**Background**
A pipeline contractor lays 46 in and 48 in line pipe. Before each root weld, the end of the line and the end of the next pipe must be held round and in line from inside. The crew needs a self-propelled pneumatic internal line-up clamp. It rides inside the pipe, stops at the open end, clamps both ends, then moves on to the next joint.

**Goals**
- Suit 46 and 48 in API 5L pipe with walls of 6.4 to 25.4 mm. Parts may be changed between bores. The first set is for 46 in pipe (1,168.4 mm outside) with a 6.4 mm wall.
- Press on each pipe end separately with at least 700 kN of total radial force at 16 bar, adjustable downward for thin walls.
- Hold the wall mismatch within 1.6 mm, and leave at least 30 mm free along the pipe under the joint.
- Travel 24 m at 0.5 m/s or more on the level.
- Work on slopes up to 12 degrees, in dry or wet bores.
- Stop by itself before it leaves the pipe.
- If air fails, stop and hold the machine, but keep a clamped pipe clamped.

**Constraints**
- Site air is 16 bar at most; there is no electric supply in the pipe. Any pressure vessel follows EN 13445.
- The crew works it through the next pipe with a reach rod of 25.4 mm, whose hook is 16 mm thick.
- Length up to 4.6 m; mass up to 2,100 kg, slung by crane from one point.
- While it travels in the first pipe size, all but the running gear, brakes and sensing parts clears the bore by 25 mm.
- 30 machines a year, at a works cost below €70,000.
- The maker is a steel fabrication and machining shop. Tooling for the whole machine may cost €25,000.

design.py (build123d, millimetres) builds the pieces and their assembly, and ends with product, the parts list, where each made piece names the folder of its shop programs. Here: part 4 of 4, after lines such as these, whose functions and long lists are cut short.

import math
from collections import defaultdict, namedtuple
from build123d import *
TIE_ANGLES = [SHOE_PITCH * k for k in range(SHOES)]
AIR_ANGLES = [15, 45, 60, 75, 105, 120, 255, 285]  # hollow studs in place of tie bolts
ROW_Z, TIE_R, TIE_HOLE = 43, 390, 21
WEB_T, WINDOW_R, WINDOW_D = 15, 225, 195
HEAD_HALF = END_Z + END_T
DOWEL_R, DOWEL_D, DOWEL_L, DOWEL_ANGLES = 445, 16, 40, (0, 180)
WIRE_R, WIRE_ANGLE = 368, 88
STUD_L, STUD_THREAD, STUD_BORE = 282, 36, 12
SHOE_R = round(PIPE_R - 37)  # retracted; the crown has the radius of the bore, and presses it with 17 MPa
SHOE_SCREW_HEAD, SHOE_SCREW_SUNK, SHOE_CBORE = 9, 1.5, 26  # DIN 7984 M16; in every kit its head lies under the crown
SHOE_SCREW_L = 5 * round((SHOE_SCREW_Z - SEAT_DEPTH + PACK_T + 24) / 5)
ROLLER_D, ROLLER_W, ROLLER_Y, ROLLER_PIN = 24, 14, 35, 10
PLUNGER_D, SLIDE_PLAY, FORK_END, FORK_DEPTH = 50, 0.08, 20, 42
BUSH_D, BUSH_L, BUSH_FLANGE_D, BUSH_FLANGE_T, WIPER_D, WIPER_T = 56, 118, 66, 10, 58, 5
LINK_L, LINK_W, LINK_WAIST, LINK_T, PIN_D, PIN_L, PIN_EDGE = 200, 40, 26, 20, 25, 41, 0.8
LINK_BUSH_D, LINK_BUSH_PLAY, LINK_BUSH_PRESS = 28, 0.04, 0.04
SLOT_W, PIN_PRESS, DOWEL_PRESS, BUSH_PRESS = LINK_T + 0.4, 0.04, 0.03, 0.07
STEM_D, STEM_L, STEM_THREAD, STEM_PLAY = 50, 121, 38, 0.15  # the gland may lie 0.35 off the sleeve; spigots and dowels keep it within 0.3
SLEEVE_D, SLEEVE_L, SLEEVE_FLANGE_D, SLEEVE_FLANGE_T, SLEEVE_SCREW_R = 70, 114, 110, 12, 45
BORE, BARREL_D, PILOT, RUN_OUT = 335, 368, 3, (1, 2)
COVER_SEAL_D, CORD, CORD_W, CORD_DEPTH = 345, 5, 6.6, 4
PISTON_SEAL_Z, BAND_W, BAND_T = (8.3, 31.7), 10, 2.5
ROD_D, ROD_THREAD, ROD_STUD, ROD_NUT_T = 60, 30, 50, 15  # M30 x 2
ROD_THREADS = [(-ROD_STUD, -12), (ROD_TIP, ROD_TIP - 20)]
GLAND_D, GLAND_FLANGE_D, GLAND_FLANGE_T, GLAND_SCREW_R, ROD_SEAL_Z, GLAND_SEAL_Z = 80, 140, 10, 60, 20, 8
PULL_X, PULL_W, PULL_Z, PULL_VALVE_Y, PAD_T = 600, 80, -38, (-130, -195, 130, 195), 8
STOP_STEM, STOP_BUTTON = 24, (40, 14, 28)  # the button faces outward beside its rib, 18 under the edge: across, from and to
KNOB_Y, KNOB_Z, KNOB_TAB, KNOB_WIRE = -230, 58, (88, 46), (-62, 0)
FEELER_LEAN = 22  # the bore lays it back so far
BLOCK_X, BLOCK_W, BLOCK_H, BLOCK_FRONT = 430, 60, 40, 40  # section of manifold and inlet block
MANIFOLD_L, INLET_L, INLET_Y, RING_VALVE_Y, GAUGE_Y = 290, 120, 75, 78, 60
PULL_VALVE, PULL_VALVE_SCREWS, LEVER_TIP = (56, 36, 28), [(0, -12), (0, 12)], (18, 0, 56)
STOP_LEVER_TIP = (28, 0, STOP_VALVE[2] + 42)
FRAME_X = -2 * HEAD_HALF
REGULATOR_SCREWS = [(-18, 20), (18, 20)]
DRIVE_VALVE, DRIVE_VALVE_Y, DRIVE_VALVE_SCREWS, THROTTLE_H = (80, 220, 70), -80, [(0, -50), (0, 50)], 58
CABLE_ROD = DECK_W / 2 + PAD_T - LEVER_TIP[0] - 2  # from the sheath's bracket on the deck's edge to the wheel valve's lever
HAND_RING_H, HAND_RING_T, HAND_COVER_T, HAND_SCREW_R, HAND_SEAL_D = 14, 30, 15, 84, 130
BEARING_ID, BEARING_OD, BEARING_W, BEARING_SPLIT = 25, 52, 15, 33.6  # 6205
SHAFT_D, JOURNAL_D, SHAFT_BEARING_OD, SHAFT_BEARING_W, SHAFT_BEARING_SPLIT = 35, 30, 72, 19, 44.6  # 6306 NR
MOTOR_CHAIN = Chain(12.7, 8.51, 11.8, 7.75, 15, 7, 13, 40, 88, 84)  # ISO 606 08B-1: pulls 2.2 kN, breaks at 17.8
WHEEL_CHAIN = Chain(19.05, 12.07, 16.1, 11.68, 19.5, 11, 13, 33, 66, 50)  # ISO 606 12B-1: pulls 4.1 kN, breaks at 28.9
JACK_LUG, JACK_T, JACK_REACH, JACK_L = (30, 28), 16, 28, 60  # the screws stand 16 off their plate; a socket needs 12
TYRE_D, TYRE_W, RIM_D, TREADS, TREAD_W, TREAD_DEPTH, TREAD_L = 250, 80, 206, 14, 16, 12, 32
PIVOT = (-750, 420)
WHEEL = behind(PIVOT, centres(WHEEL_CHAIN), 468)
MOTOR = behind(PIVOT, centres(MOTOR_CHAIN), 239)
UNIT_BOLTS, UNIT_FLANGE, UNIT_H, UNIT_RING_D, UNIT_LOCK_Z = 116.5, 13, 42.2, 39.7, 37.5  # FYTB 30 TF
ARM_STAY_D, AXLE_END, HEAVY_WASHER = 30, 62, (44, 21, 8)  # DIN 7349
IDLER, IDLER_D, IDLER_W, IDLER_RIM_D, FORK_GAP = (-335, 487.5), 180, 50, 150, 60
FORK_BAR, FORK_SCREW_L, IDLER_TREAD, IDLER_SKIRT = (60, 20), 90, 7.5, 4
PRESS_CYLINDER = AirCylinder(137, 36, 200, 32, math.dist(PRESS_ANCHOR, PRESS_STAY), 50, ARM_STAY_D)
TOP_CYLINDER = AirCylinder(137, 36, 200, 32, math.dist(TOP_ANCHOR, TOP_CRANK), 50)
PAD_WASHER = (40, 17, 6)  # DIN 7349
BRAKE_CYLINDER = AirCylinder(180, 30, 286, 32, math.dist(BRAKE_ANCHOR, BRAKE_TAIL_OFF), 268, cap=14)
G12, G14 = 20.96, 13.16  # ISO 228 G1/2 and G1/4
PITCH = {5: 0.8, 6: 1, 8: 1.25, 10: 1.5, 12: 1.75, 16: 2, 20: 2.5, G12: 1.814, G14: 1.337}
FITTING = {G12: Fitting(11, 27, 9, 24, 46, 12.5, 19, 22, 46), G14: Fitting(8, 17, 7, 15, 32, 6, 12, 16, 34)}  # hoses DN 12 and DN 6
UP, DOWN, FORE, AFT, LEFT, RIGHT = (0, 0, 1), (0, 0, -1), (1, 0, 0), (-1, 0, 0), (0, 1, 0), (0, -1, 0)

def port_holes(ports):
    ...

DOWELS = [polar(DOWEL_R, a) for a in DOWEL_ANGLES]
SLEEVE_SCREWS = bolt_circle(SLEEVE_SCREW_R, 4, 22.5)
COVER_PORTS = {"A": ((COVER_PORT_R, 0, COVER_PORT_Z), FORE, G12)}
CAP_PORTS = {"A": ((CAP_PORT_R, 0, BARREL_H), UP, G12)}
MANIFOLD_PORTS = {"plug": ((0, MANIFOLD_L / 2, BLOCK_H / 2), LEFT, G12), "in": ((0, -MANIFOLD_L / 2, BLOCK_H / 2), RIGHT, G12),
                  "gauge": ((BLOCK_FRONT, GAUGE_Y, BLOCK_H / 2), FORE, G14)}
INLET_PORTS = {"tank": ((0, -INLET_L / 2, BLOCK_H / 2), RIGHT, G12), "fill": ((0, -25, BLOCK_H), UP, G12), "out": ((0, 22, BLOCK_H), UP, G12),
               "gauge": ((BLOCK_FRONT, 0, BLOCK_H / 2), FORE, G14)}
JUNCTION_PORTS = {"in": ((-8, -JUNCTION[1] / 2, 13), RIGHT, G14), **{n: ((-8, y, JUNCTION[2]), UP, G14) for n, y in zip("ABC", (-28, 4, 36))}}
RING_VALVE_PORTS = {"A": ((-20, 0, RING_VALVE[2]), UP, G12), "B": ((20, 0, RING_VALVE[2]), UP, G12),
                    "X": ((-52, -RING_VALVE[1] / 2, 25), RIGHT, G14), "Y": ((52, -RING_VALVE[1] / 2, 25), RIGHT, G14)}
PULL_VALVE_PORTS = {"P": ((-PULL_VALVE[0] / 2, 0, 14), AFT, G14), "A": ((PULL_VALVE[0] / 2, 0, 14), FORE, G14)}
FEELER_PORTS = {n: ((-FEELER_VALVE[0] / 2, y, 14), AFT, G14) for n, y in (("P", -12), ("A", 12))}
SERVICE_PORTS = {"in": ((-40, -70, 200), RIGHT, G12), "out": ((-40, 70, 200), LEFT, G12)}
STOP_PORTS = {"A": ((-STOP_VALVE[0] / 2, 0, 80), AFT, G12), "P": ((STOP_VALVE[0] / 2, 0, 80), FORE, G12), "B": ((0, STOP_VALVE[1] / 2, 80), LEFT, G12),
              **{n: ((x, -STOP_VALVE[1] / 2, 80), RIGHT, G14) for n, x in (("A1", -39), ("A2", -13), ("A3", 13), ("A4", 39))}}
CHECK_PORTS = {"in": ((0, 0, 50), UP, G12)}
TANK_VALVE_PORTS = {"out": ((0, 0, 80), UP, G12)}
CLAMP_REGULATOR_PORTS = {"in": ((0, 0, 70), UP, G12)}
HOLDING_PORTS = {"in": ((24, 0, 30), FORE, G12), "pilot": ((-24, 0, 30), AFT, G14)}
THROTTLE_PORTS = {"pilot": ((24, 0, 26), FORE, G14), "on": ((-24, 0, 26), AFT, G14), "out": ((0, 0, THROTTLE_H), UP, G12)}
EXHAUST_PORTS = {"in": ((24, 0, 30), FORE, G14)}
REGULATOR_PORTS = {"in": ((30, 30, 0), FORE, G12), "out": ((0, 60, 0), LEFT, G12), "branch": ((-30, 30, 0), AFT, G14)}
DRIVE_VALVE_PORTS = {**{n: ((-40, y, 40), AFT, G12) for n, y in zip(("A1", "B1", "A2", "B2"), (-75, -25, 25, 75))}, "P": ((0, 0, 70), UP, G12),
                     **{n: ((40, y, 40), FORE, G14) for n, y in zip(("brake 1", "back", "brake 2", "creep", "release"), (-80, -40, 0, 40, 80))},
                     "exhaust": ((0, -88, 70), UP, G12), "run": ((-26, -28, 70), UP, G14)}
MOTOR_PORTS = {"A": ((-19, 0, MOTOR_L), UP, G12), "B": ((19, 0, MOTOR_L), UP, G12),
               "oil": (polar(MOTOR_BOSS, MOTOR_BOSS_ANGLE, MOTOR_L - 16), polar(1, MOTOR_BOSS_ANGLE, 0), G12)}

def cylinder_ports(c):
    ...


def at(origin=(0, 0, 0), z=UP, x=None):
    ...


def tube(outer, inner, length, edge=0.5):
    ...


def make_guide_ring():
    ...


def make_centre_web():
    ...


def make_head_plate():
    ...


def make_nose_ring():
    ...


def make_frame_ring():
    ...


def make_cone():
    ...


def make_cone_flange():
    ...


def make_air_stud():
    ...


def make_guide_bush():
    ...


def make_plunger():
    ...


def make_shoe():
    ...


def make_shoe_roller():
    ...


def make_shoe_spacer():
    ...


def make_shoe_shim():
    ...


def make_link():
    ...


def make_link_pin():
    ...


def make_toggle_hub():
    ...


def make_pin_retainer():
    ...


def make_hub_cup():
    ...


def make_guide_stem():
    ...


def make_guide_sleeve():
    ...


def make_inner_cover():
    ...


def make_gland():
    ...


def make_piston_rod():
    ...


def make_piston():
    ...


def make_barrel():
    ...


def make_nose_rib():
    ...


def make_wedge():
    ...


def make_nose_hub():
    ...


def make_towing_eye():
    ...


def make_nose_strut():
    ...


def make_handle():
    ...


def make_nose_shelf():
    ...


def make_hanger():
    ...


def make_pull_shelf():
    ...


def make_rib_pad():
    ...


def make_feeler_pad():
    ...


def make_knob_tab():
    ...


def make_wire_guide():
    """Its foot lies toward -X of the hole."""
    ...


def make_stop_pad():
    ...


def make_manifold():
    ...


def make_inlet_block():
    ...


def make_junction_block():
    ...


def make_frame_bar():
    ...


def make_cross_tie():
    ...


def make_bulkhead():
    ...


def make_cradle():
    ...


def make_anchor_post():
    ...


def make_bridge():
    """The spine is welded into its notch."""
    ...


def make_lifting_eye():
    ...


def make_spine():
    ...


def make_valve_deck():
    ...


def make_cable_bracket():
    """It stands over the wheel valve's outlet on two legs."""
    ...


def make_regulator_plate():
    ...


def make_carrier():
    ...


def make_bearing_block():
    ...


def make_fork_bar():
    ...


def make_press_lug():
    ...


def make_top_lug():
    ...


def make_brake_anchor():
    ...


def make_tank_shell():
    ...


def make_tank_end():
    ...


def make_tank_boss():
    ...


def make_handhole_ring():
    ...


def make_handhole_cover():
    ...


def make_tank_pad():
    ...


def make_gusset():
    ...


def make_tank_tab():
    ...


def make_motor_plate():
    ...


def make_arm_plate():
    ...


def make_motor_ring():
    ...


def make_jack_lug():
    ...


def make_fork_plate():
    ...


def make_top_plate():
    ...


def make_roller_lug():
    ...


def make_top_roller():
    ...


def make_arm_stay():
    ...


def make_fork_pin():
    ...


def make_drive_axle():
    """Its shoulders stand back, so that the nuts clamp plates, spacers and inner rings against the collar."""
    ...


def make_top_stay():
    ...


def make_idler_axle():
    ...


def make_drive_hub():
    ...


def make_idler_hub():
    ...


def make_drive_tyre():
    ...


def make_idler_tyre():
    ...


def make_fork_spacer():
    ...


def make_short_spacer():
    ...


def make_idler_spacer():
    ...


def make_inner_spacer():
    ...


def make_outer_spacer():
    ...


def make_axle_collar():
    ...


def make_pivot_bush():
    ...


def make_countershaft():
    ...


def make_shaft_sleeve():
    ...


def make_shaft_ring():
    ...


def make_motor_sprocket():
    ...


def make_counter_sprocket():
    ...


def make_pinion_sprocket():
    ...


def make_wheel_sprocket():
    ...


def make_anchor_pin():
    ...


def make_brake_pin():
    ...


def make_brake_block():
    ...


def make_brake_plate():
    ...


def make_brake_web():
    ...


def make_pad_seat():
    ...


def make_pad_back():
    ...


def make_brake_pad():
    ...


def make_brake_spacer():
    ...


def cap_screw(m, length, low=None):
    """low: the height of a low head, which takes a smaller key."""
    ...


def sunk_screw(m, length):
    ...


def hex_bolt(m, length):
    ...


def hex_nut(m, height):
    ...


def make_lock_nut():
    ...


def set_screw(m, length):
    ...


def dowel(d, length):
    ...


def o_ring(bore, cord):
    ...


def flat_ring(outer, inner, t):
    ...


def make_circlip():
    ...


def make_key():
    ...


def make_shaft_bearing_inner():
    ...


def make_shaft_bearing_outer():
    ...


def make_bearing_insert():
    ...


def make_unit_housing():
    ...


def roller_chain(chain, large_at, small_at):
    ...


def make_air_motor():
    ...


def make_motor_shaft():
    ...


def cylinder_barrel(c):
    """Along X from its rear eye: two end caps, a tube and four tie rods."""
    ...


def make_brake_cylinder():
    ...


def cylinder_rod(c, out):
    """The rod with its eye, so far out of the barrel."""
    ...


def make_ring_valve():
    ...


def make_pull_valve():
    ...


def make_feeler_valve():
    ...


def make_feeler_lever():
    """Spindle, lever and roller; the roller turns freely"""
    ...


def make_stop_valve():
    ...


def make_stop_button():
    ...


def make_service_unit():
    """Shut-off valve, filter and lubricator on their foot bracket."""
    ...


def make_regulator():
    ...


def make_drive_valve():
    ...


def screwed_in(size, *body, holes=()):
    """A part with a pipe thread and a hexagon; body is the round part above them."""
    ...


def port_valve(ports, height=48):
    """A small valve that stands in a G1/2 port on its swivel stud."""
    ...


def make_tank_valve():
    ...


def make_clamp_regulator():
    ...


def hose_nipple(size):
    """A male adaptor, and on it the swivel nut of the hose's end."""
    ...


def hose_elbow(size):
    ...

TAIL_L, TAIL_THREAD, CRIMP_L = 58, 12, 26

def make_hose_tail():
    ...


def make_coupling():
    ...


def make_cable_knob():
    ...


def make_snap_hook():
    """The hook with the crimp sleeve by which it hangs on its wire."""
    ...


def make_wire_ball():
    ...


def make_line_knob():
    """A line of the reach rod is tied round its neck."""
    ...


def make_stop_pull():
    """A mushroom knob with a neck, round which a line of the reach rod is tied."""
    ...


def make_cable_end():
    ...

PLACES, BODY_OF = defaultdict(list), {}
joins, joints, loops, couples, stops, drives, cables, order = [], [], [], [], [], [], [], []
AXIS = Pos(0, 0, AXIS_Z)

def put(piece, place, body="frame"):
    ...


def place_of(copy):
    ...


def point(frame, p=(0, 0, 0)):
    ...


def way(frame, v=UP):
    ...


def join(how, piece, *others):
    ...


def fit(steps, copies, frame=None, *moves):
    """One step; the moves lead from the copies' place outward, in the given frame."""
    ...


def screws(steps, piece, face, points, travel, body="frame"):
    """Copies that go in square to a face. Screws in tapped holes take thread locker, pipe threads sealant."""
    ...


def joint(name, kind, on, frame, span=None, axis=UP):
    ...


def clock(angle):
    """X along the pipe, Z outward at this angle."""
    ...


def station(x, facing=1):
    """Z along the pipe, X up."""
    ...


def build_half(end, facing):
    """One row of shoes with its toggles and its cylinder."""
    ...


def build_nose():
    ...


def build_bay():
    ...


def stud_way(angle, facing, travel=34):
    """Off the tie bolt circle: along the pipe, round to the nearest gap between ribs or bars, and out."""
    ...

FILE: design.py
def build_machine():
    build_half("front", 1)
    build_half("rear", -1)
    build_nose()
    build_bay()
    middle = station(-HEAD_HALF)
    web = fit(order, put("Centre web", middle * Pos(0, 0, -WEB_T / 2)))
    join("press", web, *screws(order, "Dowel", middle * Pos(0, 0, -DOWEL_L / 2), DOWELS, 60))
    for facing in (1, -1):
        face = station(-HEAD_HALF + facing * WEB_T / 2, facing)
        fit(order, put("Guide sleeve", face), face, (0, 0, 40))
        screws(order, "Screw M10x25", face * Pos(0, 0, SLEEVE_FLANGE_T), SLEEVE_SCREWS, 150)
    fit(order, "@front half", AXIS, (200, 0, 0))
    fit(order, "@rear half", AXIS, (-200, 0, 0))
    fit(order, "@bay", AXIS, (-450, 0, 0))
    fit(order, "@nose", AXIS, (450, 0, 0))
    on_circle = lambda a, x, facing: clock(a) * at((x, 0, TIE_R), (facing, 0, 0), LEFT)
    for a in sorted(TIE_ANGLES, key=lambda a: a % 45 == 0):
        if a in AIR_ANGLES:
            fit(order, put("Air stud", on_circle(a, -HEAD_HALF - STUD_L / 2, 1)), AXIS, *stud_way(a, 1, 253))
        else:
            fit(order, put("Tie bolt", on_circle(a, 0, 1)), AXIS, *stud_way(a, 1, 243))
            fit(order, put("Nut M20", on_circle(a, FRAME_X, -1)), AXIS, *stud_way(a, -1))
    for facing in (1, -1):
        for a in AIR_ANGLES:
            fit(order, put("Stud nut", on_circle(a, (facing - 1) * HEAD_HALF, facing)), AXIS, *stud_way(a, facing))


# ---------------------------------------------------------------- hoses and wires
PORTS = {"Inner cover": COVER_PORTS, "Barrel": CAP_PORTS, "Manifold": MANIFOLD_PORTS, "Inlet block": INLET_PORTS,
         "Junction block": JUNCTION_PORTS, "Ring valve": RING_VALVE_PORTS, "Pull valve": PULL_VALVE_PORTS, "Service unit": SERVICE_PORTS,
         "Wheel valve": PULL_VALVE_PORTS, "Check valve": CHECK_PORTS, "Stop valve": STOP_PORTS, "Regulator": REGULATOR_PORTS, "Drive valve": DRIVE_VALVE_PORTS,
         "Air motor": MOTOR_PORTS, "Press cylinder": cylinder_ports(PRESS_CYLINDER), "Top cylinder": cylinder_ports(TOP_CYLINDER), "Brake cylinder": cylinder_ports(BRAKE_CYLINDER),
         "Tank valve": TANK_VALVE_PORTS, "Clamp regulator": CLAMP_REGULATOR_PORTS, "Holding valve": HOLDING_PORTS, "Branch tee": HOLDING_PORTS,
         "Creep throttle": THROTTLE_PORTS, "Quick exhaust": EXHAUST_PORTS, "Feeler valve": FEELER_PORTS}
End = namedtuple("End", "body mouth d")  # the hose leaves along the mouth's Z


def screw_in(piece, copy, name, toward=None, reach=(), clear=4):
    """Screws a fitting or a valve into a port, with its X pointing the given way; reach is the side from which the fitter brings it."""
    spot, out, size = PORTS[copy.rpartition("-")[0]][name]
    out = Vector(*way(place_of(copy), out))
    seat = at(point(place_of(copy), spot), out, Vector(*toward) - out * out.dot(Vector(*toward)) if toward else None)
    return fit(order, put(piece, seat, BODY_OF[copy]), AXIS, tuple(out * (FITTING[size].stud + clear)), *([tuple(Vector(*reach).normalized() * 1000)] if reach else []))


def port(copy, name, elbow=None, **way_in):
    """The end of a hose in a port: a straight one, or an elbow that points the given way."""
    size = PORTS[copy.rpartition("-")[0]][name][2]
    f, line = FITTING[size], "Main" if size == G12 else "Pilot"
    seat = place_of(screw_in(f"{line} elbow" if elbow else f"{line} nipple", copy, name, elbow, **way_in))
    return End(BODY_OF[copy], seat * (at((f.reach, 0, f.knee), FORE) if elbow else Pos(0, 0, f.length)), f.hose)


def stud(angle, facing):
    """Screws a hose tail onto one end of an air stud."""
    seat = clock(angle) * at((-HEAD_HALF + facing * (STUD_L / 2 - TAIL_THREAD), 0, TIE_R), (facing, 0, 0), LEFT)
    fit(order, put("Hose tail", seat), AXIS, *stud_way(angle, facing, 62))
    return End("frame", seat * Pos(0, 0, TAIL_L), FITTING[G12].hose)


def crimped(piece, place, d):
    body = f"{piece.lower()} {len(PLACES[piece]) + 1}"
    fit(order, put(piece, place, body), place, (0, 0, -60))
    joint(body, "ball", "frame", place)
    joints[-1]["slack"] = True
    return End(body, place * Pos(0, 0, -CRIMP_L), d)


def hanging(piece, spot, lean, d):
    return crimped(piece, AXIS * Pos(*spot) * Rot(0, 0, 45) * Rot(0, lean, 0), d)


def lever(valve, tip=LEVER_TIP):
    return End("frame", place_of(valve) * at(tip, FORE), 3)


def pull_at(piece, tab, hole=(0, 0)):
    """The end of a wire in front of its guide: a ball for the hand, or a knob that also takes a line of the reach rod."""
    place = place_of(tab) * at((*hole, PAD_T), DOWN, FORE)
    fit(order, put(piece, place), place, (0, 0, -60))  # swaged on; the valve's spring draws it against the guide
    return End("frame", place * Pos(0, 0, -CRIMP_L), 3)


def hose(start, end, *via, finish="black rubber"):
    carrier = lambda p: end.body if math.dist(point(AXIS, p), point(end.mouth)) < 130 else "frame"
    through = [[start.body, point(start.mouth), way(start.mouth)], *[[carrier(p), point(AXIS, p)] for p in via], [end.body, point(end.mouth), way(end.mouth, DOWN)]]
    cables.append({"d": min(start.d, end.d), "finish": finish, "through": through})


def wire(start, end, *via):
    hose(start, end, *via, finish="stainless steel")


def short_wire(start, end):
    """The valve's spring keeps it taut between lever and guide."""
    along = lambda end, z: Vector(*point(AXIS.inverse() * end.mouth, (0, 0, z)))
    first, last = along(start, 6), along(end, CRIMP_L + PAD_T + 10)
    run = [tuple(first + (last - first) * u) for u in (0.08, 0.2, 0.5, 0.8, 0.92)] if (last - first).length > CRIMP_L else []
    wire(start, end, *run, *[tuple(along(end, CRIMP_L + z)) for z in (PAD_T + 2, -4)])


def lay_hoses():
    screw_in("Check valve", "Inlet block-1", "fill", reach=RIGHT)
    screw_in("Holding valve", "Barrel-1", "A", LEFT, reach=(1, 0, 1))
    screw_in("Holding valve", "Barrel-2", "A", RIGHT, reach=LEFT)
    screw_in("Branch tee", "Inner cover-1", "A", LEFT, reach=UP)
    screw_in("Branch tee", "Inner cover-2", "A", RIGHT, reach=LEFT)
    screw_in("Creep throttle", "Drive valve-1", "exhaust", FORE, reach=UP)
    screw_in("Run throttle", "Creep throttle-1", "out", reach=UP)
    screw_in("Plug", "Air motor-1", "oil", reach=(-1, -1, 0))
    screw_in("Plug", "Air motor-2", "oil", reach=(-1, 0, 2))
    screw_in("Quick exhaust", "Brake cylinder-1", "A", (1, 1, 0), reach=(4, -3, -4))
    screw_in("Quick exhaust", "Brake cylinder-2", "A", (1, -1, 0), reach=(4, 3, -4))
    # filling, and the tank line
    hose(hanging("Coupling", (790, 0, -200), 8, FITTING[G12].hose), port("Check valve-1", "in", reach=RIGHT),
         (784, 12, -133), (778, 40, -62), (767, 66, 19), (718, 78, 78), (617, 86, 87), (529, 42, 59), (492, -17, 17), (472, -79, -68), (443, -98, -141))
    hose(port("Inlet block-1", "tank", (-1, -0.4, 0.1), reach=RIGHT), stud(120, 1), (325, -183, -303), (264, -260, -285), (218, -301, -257), (150, -330, -214))
    hose(stud(120, -1), port("Tank valve-1", "out", reach=DOWN),
         (-392, -316, -179), (-471, -260, -126), (-545, -209, -84), (-627, -149, -73), (-701, -75, -71), (-781, -18, -43), (-875, -1, -10))
    # supply
    hose(port("Inlet block-1", "out", reach=(-1, -1, 0)), port("Service unit-1", "in", (-0.2, 0, 1), reach=(1, 0, -1)),
         (472, -83, -160), (548, -66, -84), (510, -10, -5), (433, -5, -18))
    hose(port("Service unit-1", "out", UP, reach=(0, 1, 1)), port("Stop valve-1", "P", (0.3, -0.8, -1), reach=UP), (407, 174, -9), (385, 198, 65))
    hose(port("Stop valve-1", "B", (1, -1, -0.4), reach=UP), port("Clamp regulator-1", "in", DOWN, reach=RIGHT),
         (405, 154, 185), (446, 49, 156), (450, -64, 140), (439, -177, 168))
    hose(port("Stop valve-1", "A", (0, -0.3, 1), reach=UP), stud(15, 1), (233, 212, 302), (234, 123, 347), (219, 26, 368), (169, -61, 375))
    hose(stud(15, -1), port("Regulator-1", "in", reach=UP), (-376, -120, 363), (-450, -165, 332), (-515, -220, 293), (-580, -276, 255), (-654, -321, 223))
    hose(port("Regulator-1", "out", UP, reach=UP), port("Drive valve-1", "P", reach=(-1, 0, 1)), (-809, -265, 312), (-807, -195, 349), (-795, -113, 340))
    # front ring, rear ring
    hose(port("Ring valve-1", "A", reach=(-1, -2, 0)), port("Holding valve-1", "in", reach=(0, 1, 1)), (258, 116, 292), (246, 160, 225), (329, 165, 151), (370, 120, 123))
    hose(port("Ring valve-1", "B", reach=(-1, -2, 0)), port("Branch tee-1", "in", FORE, reach=UP), (282, 55, 305), (247, 49, 279))
    hose(port("Branch tee-1", "pilot", FORE, reach=UP), port("Holding valve-1", "pilot", UP, reach=(1, 0, 1)), (263, -40, 262), (321, -40, 239), (364, -40, 198))
    hose(port("Ring valve-2", "A", reach=(0, -1, -1)), stud(75, 1), (247, -90, 294), (207, -164, 244), (190, -271, 172), (150, -345, 122))
    hose(port("Ring valve-2", "B", reach=(0, -1, -1)), stud(45, 1), (266, -115, 311), (216, -160, 301), (147, -246, 282))
    hose(stud(45, -1), port("Branch tee-2", "in", reach=UP), (-349, -255, 275), (-379, -201, 272), (-384, -136, 270))
    hose(stud(75, -1), port("Holding valve-2", "in", reach=RIGHT), (-356, -356, 108), (-412, -303, 125), (-469, -248, 136), (-528, -201, 135), (-581, -142, 124))
    hose(port("Branch tee-2", "pilot", reach=UP), port("Holding valve-2", "pilot", reach=LEFT),
         (-410, 114, 258), (-471, 140, 229), (-536, 140, 186), (-583, 111, 137))
    # bleed lines
    hose(port("Ring valve-2", "Y", reach=LEFT), port("Pull valve-1", "P", reach=LEFT), (384, -127, 159), (395, -123, 62), (451, -124, -7))
    hose(port("Ring valve-1", "Y", reach=LEFT), port("Pull valve-2", "P", reach=UP), (406, 3, 183), (422, -61, 104), (441, -137, 33))
    hose(port("Ring valve-2", "X", reach=(0, -1, -1)), port("Pull valve-3", "P", reach=LEFT), (390, 4, 177), (412, 57, 104), (448, 104, 28))
    hose(port("Ring valve-1", "X", reach=LEFT), port("Pull valve-4", "P", reach=UP), (390, 139, 175), (408, 159, 92), (452, 183, 19))
    # drive pilots
    hose(port("Stop valve-1", "A1", reach=(0, 1, -1)), port("Pull valve-5", "P", DOWN, reach=(0, 1, 1)),
         (285, 282, 32), (332, 226, -6), (375, 129, -26), (379, 13, -31), (374, -109, -26), (341, -234, -23), (290, -326, -15), (232, -378, 31))
    hose(port("Stop valve-1", "A4", reach=(0, 1, -1)), port("Feeler valve-1", "P", reach=FORE), (356, 292, 38), (383, 256, -25), (418, 237, -91))
    hose(port("Feeler valve-1", "A", reach=FORE), port("Pull valve-6", "P", DOWN, reach=(-1, 0, 2)),
         (457, 210, -105), (434, 126, -67), (404, 36, -52), (383, -57, -47), (372, -150, -42), (364, -240, -25), (357, -319, 15))
    hose(port("Stop valve-1", "A3", reach=(0, 1, -1)), port("Pull valve-8", "P", UP, reach=(0, 1, 2)), (319, 328, 48), (321, 353, -22))
    hose(port("Stop valve-1", "A2", reach=(0, 1, -1)), port("Pull valve-7", "P", (0, -0.6, 1), reach=(0, -1, -1)), (267, 322, 39), (218, 332, -29))
    hose(port("Pull valve-7", "A", UP, reach=(0, 1, 2)), stud(255, 1), (254, 370, -48), (192, 374, -48), (138, 376, -80))
    hose(port("Pull valve-8", "A", UP, reach=(1, 0, 1)), stud(285, 1), (387, 357, -27), (336, 361, 19), (276, 366, 52), (212, 371, 77), (146, 375, 94))
    hose(port("Pull valve-5", "A", (0, 1, 0.6), reach=(0, 1, 1)), stud(60, 1), (258, -301, 181), (182, -308, 197))
    hose(port("Pull valve-6", "A", DOWN, reach=LEFT), stud(105, 1), (408, -355, 18), (334, -362, -37), (251, -368, -71), (166, -374, -92))
    hose(stud(60, -1), port("Drive valve-1", "back", reach=UP), (-374, -322, 195), (-445, -284, 196), (-509, -237, 197), (-572, -186, 198), (-640, -141, 200))
    hose(stud(255, -1), port("Drive valve-1", "release", reach=(1, -1, 0)),
         (-371, 356, -80), (-429, 311, -33), (-479, 264, 21), (-530, 212, 71), (-576, 154, 112), (-610, 91, 147), (-649, 31, 181))
    hose(stud(285, -1), port("Drive valve-1", "creep", reach=(1, -1, 0)),
         (-371, 353, 107), (-433, 304, 125), (-486, 247, 149), (-534, 185, 174), (-568, 120, 190), (-600, 47, 197), (-648, -14, 200))
    hose(stud(105, -1), port("Creep throttle-1", "pilot", reach=UP),
         (-373, -360, -76), (-431, -325, -19), (-479, -290, 47), (-528, -256, 115), (-583, -221, 179), (-648, -186, 234))
    hose(port("Creep throttle-1", "on", reach=UP), port("Drive valve-1", "run", (-1, 1, 0), reach=UP), (-989, -121, 262), (-969, -50, 253))
    # motors and brakes; the motors' hoses have slack for the arms' whole swing, and bend on 80 or more
    hose(port("Drive valve-1", "A1", reach=(-1, 0, 1)), port("Air motor-1", "B", (0.3, 1, 1), reach=RIGHT),
         (-954, -169, 202), (-1028, -233, 194), (-1057, -354, 136))
    hose(port("Drive valve-1", "B1", reach=(-1, 0, 1)), port("Air motor-1", "A", (0, 1, 1), reach=RIGHT),
         (-966, -121, 204), (-1056, -190, 205), (-1107, -331, 155))
    hose(port("Drive valve-1", "A2", reach=(0, 1, 1)), port("Air motor-2", "A", (0, -1, 1), reach=LEFT),
         (-987, -16, 205), (-1074, 104, 209), (-1108, 304, 166))
    hose(port("Drive valve-1", "B2", reach=(0, -1, 2)), port("Air motor-2", "B", (0.3, -1, 1), reach=LEFT),
         (-976, 32, 203), (-1045, 147, 200), (-1056, 328, 148))
    hose(port("Drive valve-1", "brake 1", reach=(0, -1, 1)), port("Quick exhaust-1", "in", reach=(3, -2, 0)),
         (-650, -162, 164), (-622, -170, 90), (-626, -185, 13), (-655, -214, -54))
    hose(port("Drive valve-1", "brake 2", reach=UP), port("Quick exhaust-2", "in", reach=(3, 2, 0)),
         (-652, -48, 174), (-630, 15, 120), (-628, 77, 61), (-635, 136, -1), (-658, 198, -57))
    # wheel cylinders
    hose(port("Regulator-1", "branch", UP, reach=UP), port("Wheel valve-1", "P", UP, reach=UP),
         (-859, -285, 312), (-866, -170, 324), (-866, -38, 300), (-846, 69, 268))
    hose(port("Wheel valve-1", "A", reach=(0, 2, 1), clear=56), port("Junction block-1", "in", FORE, reach=(0, -1, 3)), (-550, 177, 166), (-583, 245, 169))
    hose(port("Junction block-1", "A", reach=LEFT), port("Top cylinder-1", "A", reach=UP), (-762, 235, 289), (-693, 214, 315), (-627, 173, 315))
    hose(port("Junction block-1", "B", AFT, reach=UP), port("Press cylinder-1", "A", (-0.5, 1, 1), reach=(1, -1, 2)),
         (-894, 236, 166), (-894, 162, 89), (-864, 91, 18), (-823, 21, -42), (-778, -49, -76), (-721, -132, -79))
    hose(port("Junction block-1", "C", AFT, reach=UP), port("Press cylinder-2", "A", (-0.5, -1, 1), reach=(1, 1, 2)),
         (-899, 300, 269), (-826, 291, 338), (-736, 297, 284), (-689, 294, 219), (-663, 281, 171), (-645, 261, 130), (-632, 226, 78), (-635, 180, 22), (-682, 164, -51))
    # pull wires to the reach rod: clamp the front ring, release the front ring, drive on
    wire(lever("Pull valve-2"), hanging("Snap hook", (712, -150, -200), -5, 3), (660, -186, 16), (700, -160, -50))
    wire(lever("Pull valve-4"), hanging("Snap hook", (880, 50, -225), -10, 3), (680, 180, 22), (780, 112, -10), (850, 62, -102))
    wire(lever("Pull valve-6"), hanging("Snap hook", (870, -30, -255), -3, 3), (560, -250, 140), (650, -125, 110), (745, -70, 45), (835, -42, -80))
    # short wires with black knobs for the rod's other lines: clamp the rear ring, release the rear ring
    short_wire(lever("Pull valve-1"), pull_at("Line knob", "Wire guide-1"))
    short_wire(lever("Pull valve-3"), pull_at("Line knob", "Wire guide-2"))
    # balls: creep back, creep forward. Low down, a black knob: release the brakes. High up, a red knob: stop
    short_wire(lever("Pull valve-5"), pull_at("Wire ball", "Knob tab-1", KNOB_WIRE))
    short_wire(lever("Pull valve-8"), pull_at("Wire ball", "Wire guide-3"))
    short_wire(lever("Pull valve-7"), pull_at("Line knob", "Wire guide-4"))
    short_wire(lever("Stop valve-1", tip=STOP_LEVER_TIP), pull_at("Stop pull", "Wire guide-5"))
    # push-pull cable from the knob through the head to the wheel valve; its sheath is fast at both ends
    _, y, z = way(clock(WIRE_ANGLE), (0, 0, WIRE_R))
    knob = End("frame", place_of("Cable knob-1") * at((0, 0, -PAD_T), DOWN), 5)
    valve_end = End("frame", place_of("Cable end-1") * Pos(0, 0, CRIMP_L - 10), 5)
    wire(knob, valve_end, (530, -236, 56), (400, -296, 44), (200, y, 24), *[(x, y, z) for x in (60, 10, -HEAD_HALF, FRAME_X - 10, FRAME_X - 50)],
         (-400, -335, 80), (-490, -190, 205), (-530, 0, 225), (-600, 90, 220))


# ================================================================ what each piece is made of, or bought as
S235, S355, C45, CRMO = "mild steel S235", "structural steel S355", "steel C45", "alloy steel 42CrMo4"
IRON, BRONZE, ALU, HARD_ALU = "ductile iron", "phosphor bronze", "aluminium 6061-T6", "aluminium 7075-T6"
YELLOW, RED, BLUE, BLACK, DARK, ZINC = "#f5b800 paint", "#d02a14 paint", "#1f66b0 paint", "#26272a paint", "blackened steel", "zinc steel"
MADE = {
    (S355, YELLOW): ["Head plate", "Nose ring", "Frame ring", "Cone", "Cone flange", "Inner cover", "Nose rib", "Nose hub",
                     "Nose strut", "Nose shelf", "Hanger", "Pull shelf", "Rib pad", "Knob tab", "Frame bar", "Cross tie", "Bulkhead", "Cradle", "Bridge", "Spine",
                     "Valve deck", "Regulator plate", "Carrier", "Press lug", "Top lug", "Brake anchor", "Gusset", "Tank tab", "Motor plate", "Arm plate",
                     "Fork plate", "Top plate", "Roller lug", "Brake block", "Fork spacer", "Short spacer", "Fork bar", "Bearing block", "Jack lug", "Motor ring",
                     "Lifting eye", "Wire guide", "Feeler pad", "Stop pad", "Anchor post", "Cable bracket"],
    (S235, YELLOW): ["Tank shell", "Tank end", "Tank boss", "Tank pad", "Handhole ring", "Handhole cover"],
    (IRON, YELLOW): ["Barrel"],
    (S235, "#8c1c14 paint"): ["Handle"],
    (S355, BLACK): ["Brake plate", "Brake web", "Pad seat"],
    (S355, ZINC): ["Guide ring", "Centre web", "Air stud", "Shoe spacer", "Brake spacer", "Axle collar", "Idler spacer", "Inner spacer", "Outer spacer"],
    ("steel DC01", ZINC): ["Shoe shim"],
    (S355, DARK): ["Pin retainer", "Shaft sleeve", "Shaft ring", "Top roller"],
    (S355, "#8a9496 paint"): ["Idler hub"],
    (C45, DARK): ["Towing eye", "Hub cup", "Motor sprocket", "Counter sprocket", "Pinion sprocket", "Wheel sprocket"],
    (C45, ZINC): ["Drive axle", "Top stay", "Idler axle", "Anchor pin", "Brake pin"],
    (CRMO, DARK): ["Shoe", "Shoe roller", "Link", "Toggle hub", "Countershaft"],
    (CRMO, ZINC): ["Arm stay", "Fork pin"],
    (CRMO, "chrome"): ["Plunger", "Piston rod", "Guide stem"],
    (CRMO, "steel"): ["Link pin"],
    ("wear steel 450 HB", "#45484e paint"): ["Wedge"],
    (BRONZE, "bronze"): ["Guide bush", "Guide sleeve", "Gland", "Pivot bush"],
    (HARD_ALU, "aluminium"): ["Piston"],
    (ALU, "black anodised aluminium"): ["Manifold", "Inlet block", "Junction block", "Drive hub", "Pad back"],
    ("rubber NR", "black rubber"): ["Drive tyre", "Brake pad"],
    ("TPU", "#9c3f22 plastic"): ["Idler tyre"],  # polyurethane 55 Shore D, moulded onto the hub: it bears 9.6 kN at 2 km/h with 8 % of squash
}


def thread(male, d, start, end, pitch=None):
    return {"male": male, "d": d, "pitch": pitch or PITCH[d], "from": list(start), "to": list(end)}


def bought(name, finish, grams, material="steel", **more):
    return {"bought": name, "finish": finish, "grams": grams, "material": material, **more}


def with_stud(name, size, finish, grams):
    return bought(name, finish, grams, threads=[thread(True, size, (0, 0, 0), (0, 0, -FITTING[size].stud))])


def list_pieces():
    pieces = {name: {"folder": name.lower().replace(" ", "_"), "material": material, "finish": finish} for (material, finish), names in MADE.items() for name in names}
    pieces["Piston rod"]["threads"] = [thread(True, ROD_THREAD, (0, 0, a), (0, 0, b), 2) for a, b in ROD_THREADS]
    pieces["Guide stem"]["threads"] = [thread(False, ROD_THREAD, (0, 0, STEM_L), (0, 0, STEM_L - STEM_THREAD), 2)]
    for name in PLACES:
        kind, _, size = name.rpartition(" ")
        if standard := {"Screw": "ISO4762", "Sunk screw": "ISO10642", "Bolt": "ISO4017", "Nut": "ISO4032", "Washer": "ISO7089"}.get(kind):
            pieces[name] = {"bought": f"{standard} {size}", "finish": YELLOW if size == "M16x75" else ZINC}
    motor, unit = "reversible two-port axial-piston air motor with gearbox, 2 kW, 330 rpm at 6.2 bar", "flange bearing unit FYTB 30 TF"
    press = "single-acting air cylinder with adjustable out-stroke stop, 125 bore x 50 stroke, 16 bar"
    top = "single-acting air cylinder, 125 bore x 25 stroke, 16 bar"
    brake = "spring-applied, air-released brake cylinder with caging screws, 160 bore x 100 stroke, 8.5 kN, 16 bar"
    feeler = "3/2 limit valve G1/4 with adjustable, spring-centred roller lever, open beyond 12 degrees either way, 16 bar"
    shaft_bearing = "ball bearing 6306-2RS NR with snap ring, 30x72x19"
    pieces |= {
        "Fork screw": {"bought": "ISO4026 M16x90", "finish": DARK},
        "Heavy washer": bought("heavy washer DIN 7349 21x44x8", ZINC, 74),
        "Pad washer": bought("heavy washer DIN 7349 17x40x6", DARK, 48),
        "Shaft bearing inner": bought(shaft_bearing, "steel", 130, "bearing steel 100Cr6"),
        "Shaft bearing outer": bought(shaft_bearing, "steel", 230, "bearing steel 100Cr6"),
        "Tie bolt": {"bought": "ISO4017 M20x240", "finish": DARK},
        "Stud nut": {"bought": "ISO4032 M20x1.5", "finish": DARK},
        "Piston nut": bought("thin nut ISO 8675 M30x2", ZINC, 110, threads=[thread(False, ROD_THREAD, (0, 0, 0), (0, 0, ROD_NUT_T), 2)]),
        "Set screw": {"bought": "ISO4026 M6x8"},
        "Lock nut": {"bought": "ISO7040 M20", "finish": ZINC},
        "Link bush": bought("wrapped steel plain bush with PTFE-fabric liner 25x28x20, self-lubricating, 180 MPa sliding", DARK, 17),
        "Shoe screw": bought(f"low-head cap screw DIN 7984 M16x{SHOE_SCREW_L}", DARK, 95, threads=[thread(True, 16, (0, 0, 0), (0, 0, -SHOE_SCREW_L))]),
        "Roller pin": bought("hardened dowel pin ISO 8734 10 m6 x 45", DARK, 28, "bearing steel 100Cr6"),
        "Dowel": {"bought": "ISO2338 16x40"},
        "Key": bought("parallel key DIN 6885 A 10x8x56", "steel", 34),
        "Circlip": bought("circlip DIN 471 25x1.2", DARK, 2, "spring steel", flexible=True),
        "Bearing inner": {"bought": "BEARING 6205"},
        "Bearing outer": {"bought": "BEARING 6205"},
        "Flange bearing": bought(unit, "#4a5a80 paint", 660, "cast iron"),
        "Bearing insert": bought(unit, "steel", 170, threads=[thread(False, 6, (0, UNIT_RING_D / 2, UNIT_LOCK_Z), (0, JOURNAL_D / 2, UNIT_LOCK_Z))]),
        "Piston seal": {"bought": "ORING 325x5", "material": "rubber NBR"},
        "Cover seal": {"bought": "ORING 345x5", "material": "rubber NBR"},
        "Handhole seal": {"bought": "ORING 130x5", "material": "rubber NBR"},
        "Rod seal": {"bought": "ORING 60x4", "material": "rubber NBR"},
        "Gland seal": {"bought": "ORING 74x3", "material": "rubber NBR"},
        "Stud seal": {"bought": "ORING 26x2", "material": "rubber NBR"},
        "Wiper": bought("press-in rod wiper 50x58x5", "black rubber", 8, "rubber NBR"),
        "Wear band": bought("split piston guide ring 335x330x9.7", "brown plastic", 55, "PTFE", flexible=True),
        "Motor chain": bought("roller chain 08B-1, 88 links", DARK, 780),
        "Wheel chain": bought("roller chain 12B-1, 66 links", DARK, 1500),
        "Air motor": bought(motor, RED, 9500, "cast iron"),
        "Motor shaft": bought(motor, "steel", 260),
        "Press cylinder": bought(press, "aluminium", 6200, "aluminium"),
        "Press rod": bought(press, "chrome", 1400),
        "Top cylinder": bought(top, YELLOW, 6000, "aluminium"),
        "Top rod": bought(top, "chrome", 1400),
        "Brake cylinder": bought(brake, BLUE, 13500, "aluminium"),
        "Brake rod": bought(brake, "chrome", 1800),
        "Ring valve": bought("5/2 air valve G1/2, bleed-piloted both ways, manifold mounted with its base seal, 16 bar", BLACK, 650, "aluminium"),
        "Pull valve": bought("3/2 lever air valve G1/4, normally closed, spring return, 16 bar", "aluminium", 170, "aluminium"),
        "Wheel valve": bought("3/2 lever air valve G1/4, detented in both positions, 16 bar", "aluminium", 170, "aluminium"),
        "Cable knob": bought("knob and M10 mounting of a push-pull control cable", "black plastic", 30, threads=[thread(True, 10, (0, 0, 0), (0, 0, -PAD_T - 2))]),
        "Cable end": bought("M10 sheath end with M5 rod of a push-pull control cable", ZINC, 35,
                            threads=[thread(True, 10, (0, 0, 0), (0, 0, -PAD_T - 6)), thread(True, 5, (0, 0, -CABLE_ROD), (0, 0, -CABLE_ROD - 12))]),
        "Stop valve": bought("3/2 latching stop valve G1/2 with push stem and pull lever, two G1/2 and four G1/4 outlets, 16 bar", BLACK, 900, "aluminium",
                             threads=[thread(True, 10, (0, 0, 2 - STOP_BUTTON[1]), (0, 0, -STOP_STEM))]),
        "Stop button": bought("red mushroom button 40, M10", RED, 35, "aluminium", threads=[thread(False, 10, (0, 0, STOP_BUTTON[1]), (0, 0, STOP_STEM + 1))]),
        "Stop pull": bought("red mushroom pull knob 40, swaged on 3 mm wire rope", RED, 55, "aluminium"),
        "Drive valve": bought("5/3 air valve G1/2, centre closed, common exhaust, on a base with shuttle valves for four 16 bar pilots", BLACK, 3000, "aluminium"),
        "Regulator": bought("air regulator G1/2, 16 to 6.2 bar, with non-return inlet branch", BLACK, 800, "aluminium",
                            threads=[thread(False, 8, (x, 0, z), (x, 14, z)) for x, z in REGULATOR_SCREWS]),
        "Service unit": bought("air service unit G1/2: shut-off valve, filter, lubricator, 16 bar", BLACK, 2200, "aluminium"),
        "Feeler valve": bought(feeler, BLACK, 220, "aluminium"),
        "Feeler lever": bought(feeler, DARK, 130),
        "Tank valve": with_stud("ball valve G1/2 with hose-break valve, 25 bar", G12, "brass", 420),
        "Clamp regulator": with_stud("relieving air regulator G1/2 on a union, 1 to 16 bar", G12, BLACK, 600),
        "Holding valve": with_stud("pilot-operated check valve G1/2 on a swivel stud, pilot ratio 3 to 1, 16 bar", G12, BLACK, 260),
        "Branch tee": with_stud("swivel tee G1/2 with G1/4 branch", G12, ZINC, 240),
        "Creep throttle": with_stud("throttle valve G1/2 with air-piloted bypass, on a swivel stud", G12, BLACK, 330),
        "Run throttle": with_stud("exhaust throttle G1/2 with lock nut and silencer", G12, BLACK, 120),
        "Quick exhaust": with_stud("quick exhaust valve G1/2 with G1/4 inlet, on a swivel stud, 16 bar", G12, "aluminium", 220),
        "Check valve": with_stud("check valve G1/2", G12, "brass", 160),
        "Relief valve": with_stud("safety valve G1/2, 16 bar", G12, "brass", 120),
        "Drain cock": with_stud("drain cock G1/2", G12, "brass", 90),
        "Plug": with_stud("screw plug DIN 910 G1/2", G12, ZINC, 70),
        "Breather": with_stud("sintered breather plug G1/4", G14, "brass", 22),
        "Gauge": with_stud("pressure gauge 63 mm, 0 to 25 bar, G1/4", G14, BLACK, 150),
        "Main nipple": with_stud("crimped hose end with swivel nut and male adaptor G1/2", G12, ZINC, 110),
        "Main elbow": with_stud("crimped swivel hose elbow G1/2", G12, ZINC, 170),
        "Pilot nipple": with_stud("crimped hose end with swivel nut and male adaptor G1/4", G14, ZINC, 40),
        "Pilot elbow": with_stud("crimped swivel hose elbow G1/4", G14, ZINC, 65),
        "Hose tail": bought("crimped hose tail with swivel nut M20x1.5 and face seal", ZINC, 110, threads=[thread(False, 20, (0, 0, 0), (0, 0, TAIL_THREAD), 1.5)]),
        "Coupling": bought("quick air coupling DN 12, crimped to its hose", ZINC, 260),
        "Snap hook": bought("snap hook 5x50 with crimp sleeve", "stainless steel", 25, "stainless steel"),
        "Wire ball": bought("swaged ball-and-shank terminal for 3 mm wire rope", "stainless steel", 28, "stainless steel"),
        "Line knob": bought("waisted pull knob 16, swaged on 3 mm wire rope", "black anodised aluminium", 19, "aluminium"),
    }
    for name, ports in PORTS.items():
        if "bought" in pieces[name]:
            pieces[name].setdefault("threads", []).extend(
                thread(False, h.tap, h.at, Vector(*h.at) + Vector(*h.along) * h.tap_depth) for h in port_holes(ports))
    return pieces


def copies(name, piece):
    return [place * piece for place in PLACES[name]]


if __name__ == "__main__":
    build_machine()
    lay_hoses()
    assembly = Compound(children=[
        *copies("Guide ring", make_guide_ring()),  # Guide ring
        *copies("Centre web", make_centre_web()),  # Centre web
        *copies("Head plate", make_head_plate()),  # Head plate
        *copies("Nose ring", make_nose_ring()),  # Nose ring
        *copies("Frame ring", make_frame_ring()),  # Frame ring
        *copies("Cone", make_cone()),  # Cone
        *copies("Cone flange", make_cone_flange()),  # Cone flange
        *copies("Air stud", make_air_stud()),  # Air stud
        *copies("Guide bush", make_guide_bush()),  # Guide bush
        *copies("Plunger", make_plunger()),  # Plunger
        *copies("Shoe", make_shoe()),  # Shoe
        *copies("Shoe roller", make_shoe_roller()),  # Shoe roller
        *copies("Shoe spacer", make_shoe_spacer()),  # Shoe spacer
        *copies("Link", make_link()),  # Link
        *copies("Toggle hub", make_toggle_hub()),  # Toggle hub
        *copies("Pin retainer", make_pin_retainer()),  # Pin retainer
        *copies("Hub cup", make_hub_cup()),  # Hub cup
        *copies("Guide stem", make_guide_stem()),  # Guide stem
        *copies("Guide sleeve", make_guide_sleeve()),  # Guide sleeve
        *copies("Inner cover", make_inner_cover()),  # Inner cover
        *copies("Gland", make_gland()),  # Gland
        *copies("Piston rod", make_piston_rod()),  # Piston rod
        *copies("Piston", make_piston()),  # Piston
        *copies("Barrel", make_barrel()),  # Barrel

        *copies("Nose rib", make_nose_rib()),  # Nose rib
        *copies("Wedge", make_wedge()),  # Wedge
        *copies("Nose hub", make_nose_hub()),  # Nose hub
        *copies("Towing eye", make_towing_eye()),  # Towing eye
        *copies("Nose strut", make_nose_strut()),  # Nose strut
        *copies("Handle", make_handle()),  # Handle
        *copies("Nose shelf", make_nose_shelf()),  # Nose shelf
        *copies("Hanger", make_hanger()),  # Hanger
        *copies("Pull shelf", make_pull_shelf()),  # Pull shelf
        *copies("Rib pad", make_rib_pad()),  # Rib pad
        *copies("Knob tab", make_knob_tab()),  # Knob tab
        *copies("Manifold", make_manifold()),  # Manifold
        *copies("Inlet block", make_inlet_block()),  # Inlet block
        *copies("Junction block", make_junction_block()),  # Junction block
        *copies("Frame bar", make_frame_bar()),  # Frame bar
        *copies("Cross tie", make_cross_tie()),  # Cross tie
        *copies("Bulkhead", make_bulkhead()),  # Bulkhead
        *copies("Cradle", make_cradle()),  # Cradle
        *copies("Bridge", make_bridge()),  # Bridge
        *copies("Spine", make_spine()),  # Spine
        *copies("Valve deck", make_valve_deck()),  # Valve deck
        *copies("Regulator plate", make_regulator_plate()),  # Regulator plate
        *copies("Carrier", make_carrier()),  # Carrier
        *copies("Press lug", make_press_lug()),  # Press lug
        *copies("Top lug", make_top_lug()),  # Top lug
        *copies("Brake anchor", make_brake_anchor()),  # Brake anchor
        *copies("Tank shell", make_tank_shell()),  # Tank shell
        *copies("Tank end", make_tank_end()),  # Tank end
        *copies("Tank boss", make_tank_boss()),  # Tank boss
        *copies("Gusset", make_gusset()),  # Gusset
        *copies("Tank tab", make_tank_tab()),  # Tank tab
        *copies("Motor plate", make_motor_plate()),  # Motor plate
        *copies("Arm plate", make_arm_plate()),  # Arm plate
        *copies("Fork plate", make_fork_plate()),  # Fork plate
        *copies("Top plate", make_top_plate()),  # Top plate
        *copies("Roller lug", make_roller_lug()),  # Roller lug
        *copies("Top roller", make_top_roller()),  # Top roller
        *copies("Arm stay", make_arm_stay()),  # Arm stay
        *copies("Drive axle", make_drive_axle()),  # Drive axle
        *copies("Top stay", make_top_stay()),  # Top stay
        *copies("Idler axle", make_idler_axle()),  # Idler axle
        *copies("Drive hub", make_drive_hub()),  # Drive hub
        *copies("Idler hub", make_idler_hub()),  # Idler hub
        *copies("Drive tyre", make_drive_tyre()),  # Drive tyre
        *copies("Idler tyre", make_idler_tyre()),  # Idler tyre
        *copies("Fork spacer", make_fork_spacer()),  # Fork spacer
        *copies("Short spacer", make_short_spacer()),  # Short spacer
        *copies("Idler spacer", make_idler_spacer()),  # Idler spacer
        *copies("Inner spacer", make_inner_spacer()),  # Inner spacer
        *copies("Outer spacer", make_outer_spacer()),  # Outer spacer
        *copies("Pivot bush", make_pivot_bush()),  # Pivot bush
        *copies("Countershaft", make_countershaft()),  # Countershaft
        *copies("Shaft sleeve", make_shaft_sleeve()),  # Shaft sleeve
        *copies("Shaft ring", make_shaft_ring()),  # Shaft ring
        *copies("Motor sprocket", make_motor_sprocket()),  # Motor sprocket
        *copies("Counter sprocket", make_counter_sprocket()),  # Counter sprocket
        *copies("Pinion sprocket", make_pinion_sprocket()),  # Pinion sprocket
        *copies("Wheel sprocket", make_wheel_sprocket()),  # Wheel sprocket
        *copies("Anchor pin", make_anchor_pin()),  # Anchor pin
        *copies("Brake pin", make_brake_pin()),  # Brake pin
        *copies("Brake block", make_brake_block()),  # Brake block
        *copies("Brake plate", make_brake_plate()),  # Brake plate
        *copies("Brake web", make_brake_web()),  # Brake web
        *copies("Pad seat", make_pad_seat()),  # Pad seat
        *copies("Brake pad", make_brake_pad()),  # Brake pad
        *copies("Pad back", make_pad_back()),  # Pad back
        *copies("Brake spacer", make_brake_spacer()),  # Brake spacer
        *copies("Shoe shim", make_shoe_shim()),  # Shoe shim
        *copies("Fork bar", make_fork_bar()),  # Fork bar
        *copies("Fork pin", make_fork_pin()),  # Fork pin
        *copies("Bearing block", make_bearing_block()),  # Bearing block
        *copies("Jack lug", make_jack_lug()),  # Jack lug
        *copies("Motor ring", make_motor_ring()),  # Motor ring
        *copies("Lifting eye", make_lifting_eye()),  # Lifting eye
        *copies("Wire guide", make_wire_guide()),  # Wire guide
        *copies("Feeler pad", make_feeler_pad()),  # Feeler pad
        *copies("Tank pad", make_tank_pad()),  # Tank pad
        *copies("Handhole ring", make_handhole_ring()),  # Handhole ring
        *copies("Handhole cover", make_handhole_cover()),  # Handhole cover
        *copies("Anchor post", make_anchor_post()),  # Anchor post
        *copies("Axle collar", make_axle_collar()),  # Axle collar
        *copies("Cable bracket", make_cable_bracket()),  # Cable bracket
        *copies("Stop pad", make_stop_pad()),  # Stop pad
        *copies("Link pin", make_link_pin()),  # Link pin
        *copies("Bolt M10x16", hex_bolt(10, 16)),  # Bolt M10x16
        *copies("Bolt M10x60", hex_bolt(10, JACK_L)),  # Bolt M10x60
        *copies("Bolt M10x25", hex_bolt(10, 25)),  # Bolt M10x25
        *copies("Bolt M10x30", hex_bolt(10, 30)),  # Bolt M10x30
        *copies("Bolt M20x90", hex_bolt(20, 90)),  # Bolt M20x90
        *copies("Screw M5x35", cap_screw(5, 35)),  # Screw M5x35
        *copies("Screw M6x40", cap_screw(6, 40)),  # Screw M6x40
        *copies("Screw M6x55", cap_screw(6, 55)),  # Screw M6x55
        *copies("Screw M8x16", cap_screw(8, 16)),  # Screw M8x16
        *copies("Screw M8x25", cap_screw(8, 25)),  # Screw M8x25
        *copies("Screw M8x40", cap_screw(8, 40)),  # Screw M8x40
        *copies("Screw M8x50", cap_screw(8, 50)),  # Screw M8x50
        *copies("Screw M8x80", cap_screw(8, 80)),  # Screw M8x80
        *copies("Screw M10x25", cap_screw(10, 25)),  # Screw M10x25
        *copies("Screw M12x35", cap_screw(12, 35)),  # Screw M12x35
        *copies("Screw M16x35", cap_screw(16, 35)),  # Screw M16x35
        *copies("Screw M16x40", cap_screw(16, 40)),  # Screw M16x40
        *copies("Screw M16x75", cap_screw(16, 75)),  # Screw M16x75
        *copies("Shoe screw", cap_screw(16, SHOE_SCREW_L, SHOE_SCREW_HEAD)),  # Shoe screw
        *copies("Sunk screw M10x25", sunk_screw(10, 25)),  # Sunk screw M10x25
        *copies("Sunk screw M12x30", sunk_screw(12, 30)),  # Sunk screw M12x30
        *copies("Tie bolt", hex_bolt(20, 240)),  # Tie bolt
        *copies("Nut M5", hex_nut(5, 4.7)),  # Nut M5
        *copies("Nut M10", hex_nut(10, 8.4)),  # Nut M10
        *copies("Nut M16", hex_nut(16, 14.8)),  # Nut M16
        *copies("Nut M20", hex_nut(20, 18)),  # Nut M20
        *copies("Lock nut", make_lock_nut()),  # Lock nut
        *copies("Washer M10", flat_ring(20, 10.5, 2)),  # Washer M10
        *copies("Stud nut", hex_nut(20, 18)),  # Stud nut
        *copies("Piston nut", hex_nut(ROD_THREAD, ROD_NUT_T)),  # Piston nut
        *copies("Pad washer", flat_ring(*PAD_WASHER)),  # Pad washer
        *copies("Heavy washer", flat_ring(*HEAVY_WASHER)),  # Heavy washer
        *copies("Set screw", set_screw(6, 8)),  # Set screw
        *copies("Fork screw", set_screw(16, FORK_SCREW_L)),  # Fork screw
        *copies("Link bush", tube(LINK_BUSH_D + LINK_BUSH_PRESS, PIN_D + PIN_PRESS + LINK_BUSH_PLAY, LINK_T, 0.3)),  # Link bush
        *copies("Roller pin", dowel(ROLLER_PIN, 45)),  # Roller pin
        *copies("Dowel", dowel(DOWEL_D, DOWEL_L)),  # Dowel
        *copies("Key", make_key()),  # Key
        *copies("Circlip", make_circlip()),  # Circlip
        *copies("Bearing inner", flat_ring(BEARING_SPLIT, BEARING_ID, BEARING_W)),  # Bearing inner
        *copies("Bearing outer", flat_ring(BEARING_OD, BEARING_SPLIT + 0.1, BEARING_W)),  # Bearing outer
        *copies("Flange bearing", make_unit_housing()),  # Flange bearing
        *copies("Bearing insert", make_bearing_insert()),  # Bearing insert
        *copies("Shaft bearing inner", make_shaft_bearing_inner()),  # Shaft bearing inner
        *copies("Shaft bearing outer", make_shaft_bearing_outer()),  # Shaft bearing outer
        *copies("Piston seal", o_ring(BORE - 2 * CORD, CORD)),  # Piston seal
        *copies("Cover seal", o_ring(COVER_SEAL_D, CORD)),  # Cover seal
        *copies("Handhole seal", o_ring(HAND_SEAL_D, CORD)),  # Handhole seal
        *copies("Rod seal", o_ring(ROD_D, 4)),  # Rod seal
        *copies("Gland seal", o_ring(GLAND_D - 6, 3)),  # Gland seal
        *copies("Stud seal", o_ring(ROD_THREAD - 4, 2)),  # Stud seal
        *copies("Wiper", flat_ring(WIPER_D, PLUNGER_D - SLIDE_PLAY, WIPER_T)),  # Wiper
        *copies("Wear band", flat_ring(BORE - 0.1, BORE - 2 * BAND_T, BAND_W - 0.3)),  # Wear band
        *copies("Motor chain", roller_chain(MOTOR_CHAIN, PIVOT, MOTOR)),  # Motor chain
        *copies("Wheel chain", roller_chain(WHEEL_CHAIN, WHEEL, PIVOT)),  # Wheel chain
        *copies("Air motor", make_air_motor()),  # Air motor
        *copies("Motor shaft", make_motor_shaft()),  # Motor shaft
        *copies("Press cylinder", cylinder_barrel(PRESS_CYLINDER)),  # Press cylinder
        *copies("Press rod", cylinder_rod(PRESS_CYLINDER, 36)),  # Press rod
        *copies("Top cylinder", cylinder_barrel(TOP_CYLINDER)),  # Top cylinder
        *copies("Top rod", cylinder_rod(TOP_CYLINDER, 0)),  # Top rod
        *copies("Brake cylinder", make_brake_cylinder()),  # Brake cylinder
        *copies("Brake rod", cylinder_rod(BRAKE_CYLINDER, 0)),  # Brake rod
        *copies("Ring valve", make_ring_valve()),  # Ring valve
        *copies("Pull valve", make_pull_valve()),  # Pull valve
        *copies("Wheel valve", make_pull_valve()),  # Wheel valve
        *copies("Cable knob", make_cable_knob()),  # Cable knob
        *copies("Stop valve", make_stop_valve()),  # Stop valve
        *copies("Drive valve", make_drive_valve()),  # Drive valve
        *copies("Regulator", make_regulator()),  # Regulator
        *copies("Service unit", make_service_unit()),  # Service unit
        *copies("Feeler valve", make_feeler_valve()),  # Feeler valve
        *copies("Feeler lever", make_feeler_lever()),  # Feeler lever
        *copies("Tank valve", make_tank_valve()),  # Tank valve
        *copies("Clamp regulator", make_clamp_regulator()),  # Clamp regulator
        *copies("Holding valve", port_valve(HOLDING_PORTS)),  # Holding valve
        *copies("Branch tee", port_valve(HOLDING_PORTS)),  # Branch tee
        *copies("Creep throttle", port_valve(THROTTLE_PORTS, THROTTLE_H)),  # Creep throttle
        *copies("Run throttle", screwed_in(G12, (16, 38, 2), (8, 38), (8, 44), (4, 44), (4, 52, 1))),  # Run throttle
        *copies("Quick exhaust", port_valve(EXHAUST_PORTS)),  # Quick exhaust
        *copies("Check valve", screwed_in(G12, (13, 50, 1), holes=port_holes(CHECK_PORTS))),  # Check valve
        *copies("Relief valve", screwed_in(G12, (13, 24, 3))),  # Relief valve
        *copies("Drain cock", screwed_in(G12, (8, 20, 1))),  # Drain cock
        *copies("Plug", screwed_in(G12)),  # Plug
        *copies("Breather", screwed_in(G14, (6, 12, 1.5))),  # Breather
        *copies("Gauge", screwed_in(G14, (7, 14), (31.5, 14, 3), (31.5, 42, 2))),  # Gauge
        *copies("Main nipple", hose_nipple(G12)),  # Main nipple
        *copies("Main elbow", hose_elbow(G12)),  # Main elbow
        *copies("Pilot nipple", hose_nipple(G14)),  # Pilot nipple
        *copies("Pilot elbow", hose_elbow(G14)),  # Pilot elbow
        *copies("Hose tail", make_hose_tail()),  # Hose tail
        *copies("Coupling", make_coupling()),  # Coupling
        *copies("Snap hook", make_snap_hook()),  # Snap hook
        *copies("Wire ball", make_wire_ball()),  # Wire ball
        *copies("Line knob", make_line_knob()),  # Line knob
        *copies("Stop pull", make_stop_pull()),  # Stop pull
        *copies("Stop button", make_stop_button()),  # Stop button
        *copies("Cable end", make_cable_end()),  # Cable end
    ])

    bodies = {"frame": []}
    for copy, body in BODY_OF.items():
        bodies.setdefault(body, []).append(copy)
    turns = lambda wheel_d, mm: round(mm / (math.pi * wheel_d) * 360)
    travel = lambda mm: {"right wheel": -turns(TYRE_D, mm), "left wheel": turns(TYRE_D, mm),
                         **{name: -turns(IDLER_D, mm) for name in ("right idler", "left idler", "top wheel")}}

    product = {
        "name": "Pneumatic internal line-up clamp, 46-48 in, with the kit for 46 in x 6.4",
        "yearly": 30,
        "pieces": list_pieces(),
        "bodies": bodies,
        "joins": joins,
        "joints": joints,
        "loops": loops,
        "couples": couples,
        "stops": stops,
        "drives": drives,
        # There are no electrics. Supply: the tank, 550 l at 16 bar at most, with its ball and hose-break valve. It is filled, also through
        #   the reach rod's hose, by coupling, check valve, inlet block (gauge 2: tank pressure) and stud 120.
        # Inlet block -> service unit (shut-off, filter, lubricator) -> stop valve, which feeds every drive:
        # B -> clamp regulator -> manifold (gauge 1). Ring valve 1 -> front cylinder; ring valve 2 -> studs 75 and 45 -> rear cylinder.
        #   Bleeding Y feeds A, the cap end, through its holding valve, and clamps; bleeding X feeds B, whose tee opens the holding valve.
        #   Pull valve 1 clamps the rear ring and 3 releases it; 2 clamps the front ring and 4 releases it. Each has its own wire.
        #   10 bar suits a 6.4 wall of X65, 16 bar one of 9.5 or more.
        # A -> stud 15 -> regulator, 6.2 bar -> drive valve -> both motors -> drive valve -> creep throttle -> run throttle -> open air.
        #   The motors have no other exhaust, so the back pressure holds their speed. The run throttle is set and locked at 0.55 m/s on the
        #   level, which gives 0.41 up 12 degrees and 0.69 down. With its bypass shut, the creep throttle gives 60 mm/s.
        #   The regulator's non-return branch -> wheel valve -> junction block -> both press cylinders and the top cylinder.
        # A1 -> pull valve 5 -> stud 60: creep back. A3 -> pull valve 8 -> stud 285: creep forward.
        # A4 -> feeler valve -> pull valve 6 -> stud 105 -> the creep throttle's bypass and the forward pilot: run, only with the feeler in the pipe.
        # A2 -> pull valve 7 -> stud 255 releases the brakes alone, to sling the clamp into the pipe. Valves 5 to 8 work only while they are pulled.
        # Each pilot releases both brakes by the drive valve's shuttles. Vented, the valve shuts both motor ports in 0.05 s, and the trapped air
        #   holds the wheels back until the pads bite at 0.25 s. Of the feeler's 480 the stop takes at most 165 on the level, 235 down 12 degrees,
        #   and 360 there in a wet bore (friction 0.3); from creep it takes 20, and the shoe rows are 40 apart.
        # Stop: the stop valve vents the feed of motors, ring valves, pilots and brake release. The springs set the brakes; a clamped ring stays clamped.
        "cables": cables,
        "order": order,
        "show": [
            {"move": {"feeler": -FEELER_LEAN}, "seconds": 0.3},
            {"move": travel(700), "seconds": 2.2, "steady": True},
            {"move": {"feeler": 0}, "seconds": 0.3},
            {"move": {"right brake": 76, "left brake": 76, "right press": -8, "left press": -8, "top lift": 13, "rear ring": 95}, "seconds": 1.8},
            {"move": {"front ring": 95}, "seconds": 1.8},
        ],
        "stands": False,  # it rides in the bore of the pipe, or hangs from a crane
        "spec": {
            "grams": 1706000,
            "size": [None, 2 * SHOE_R, 2 * SHOE_R],
            "loads": [{"in": vessel, "bar": 16} for vessel in ("Tank shell-1", "Barrel-1", "Barrel-2")],
            "flows": [{"of": "air", "bar": 16, "in": point(place_of(block), a), "out": point(place_of(block), b), "bore": 10} for block, a, b in (
                ("Inlet block-1", INLET_PORTS["tank"][0], INLET_PORTS["out"][0]),
                ("Manifold-1", (0, 20 - MANIFOLD_L / 2, BLOCK_H / 2), (0, RING_VALVE_Y, BLOCK_H / 2)))],
            "work": [{"drive": f"{end} ring", "by": "fluid", "out": f"{end} shoe 1", "travel": 38} for end in ("front", "rear")],
        },
    }
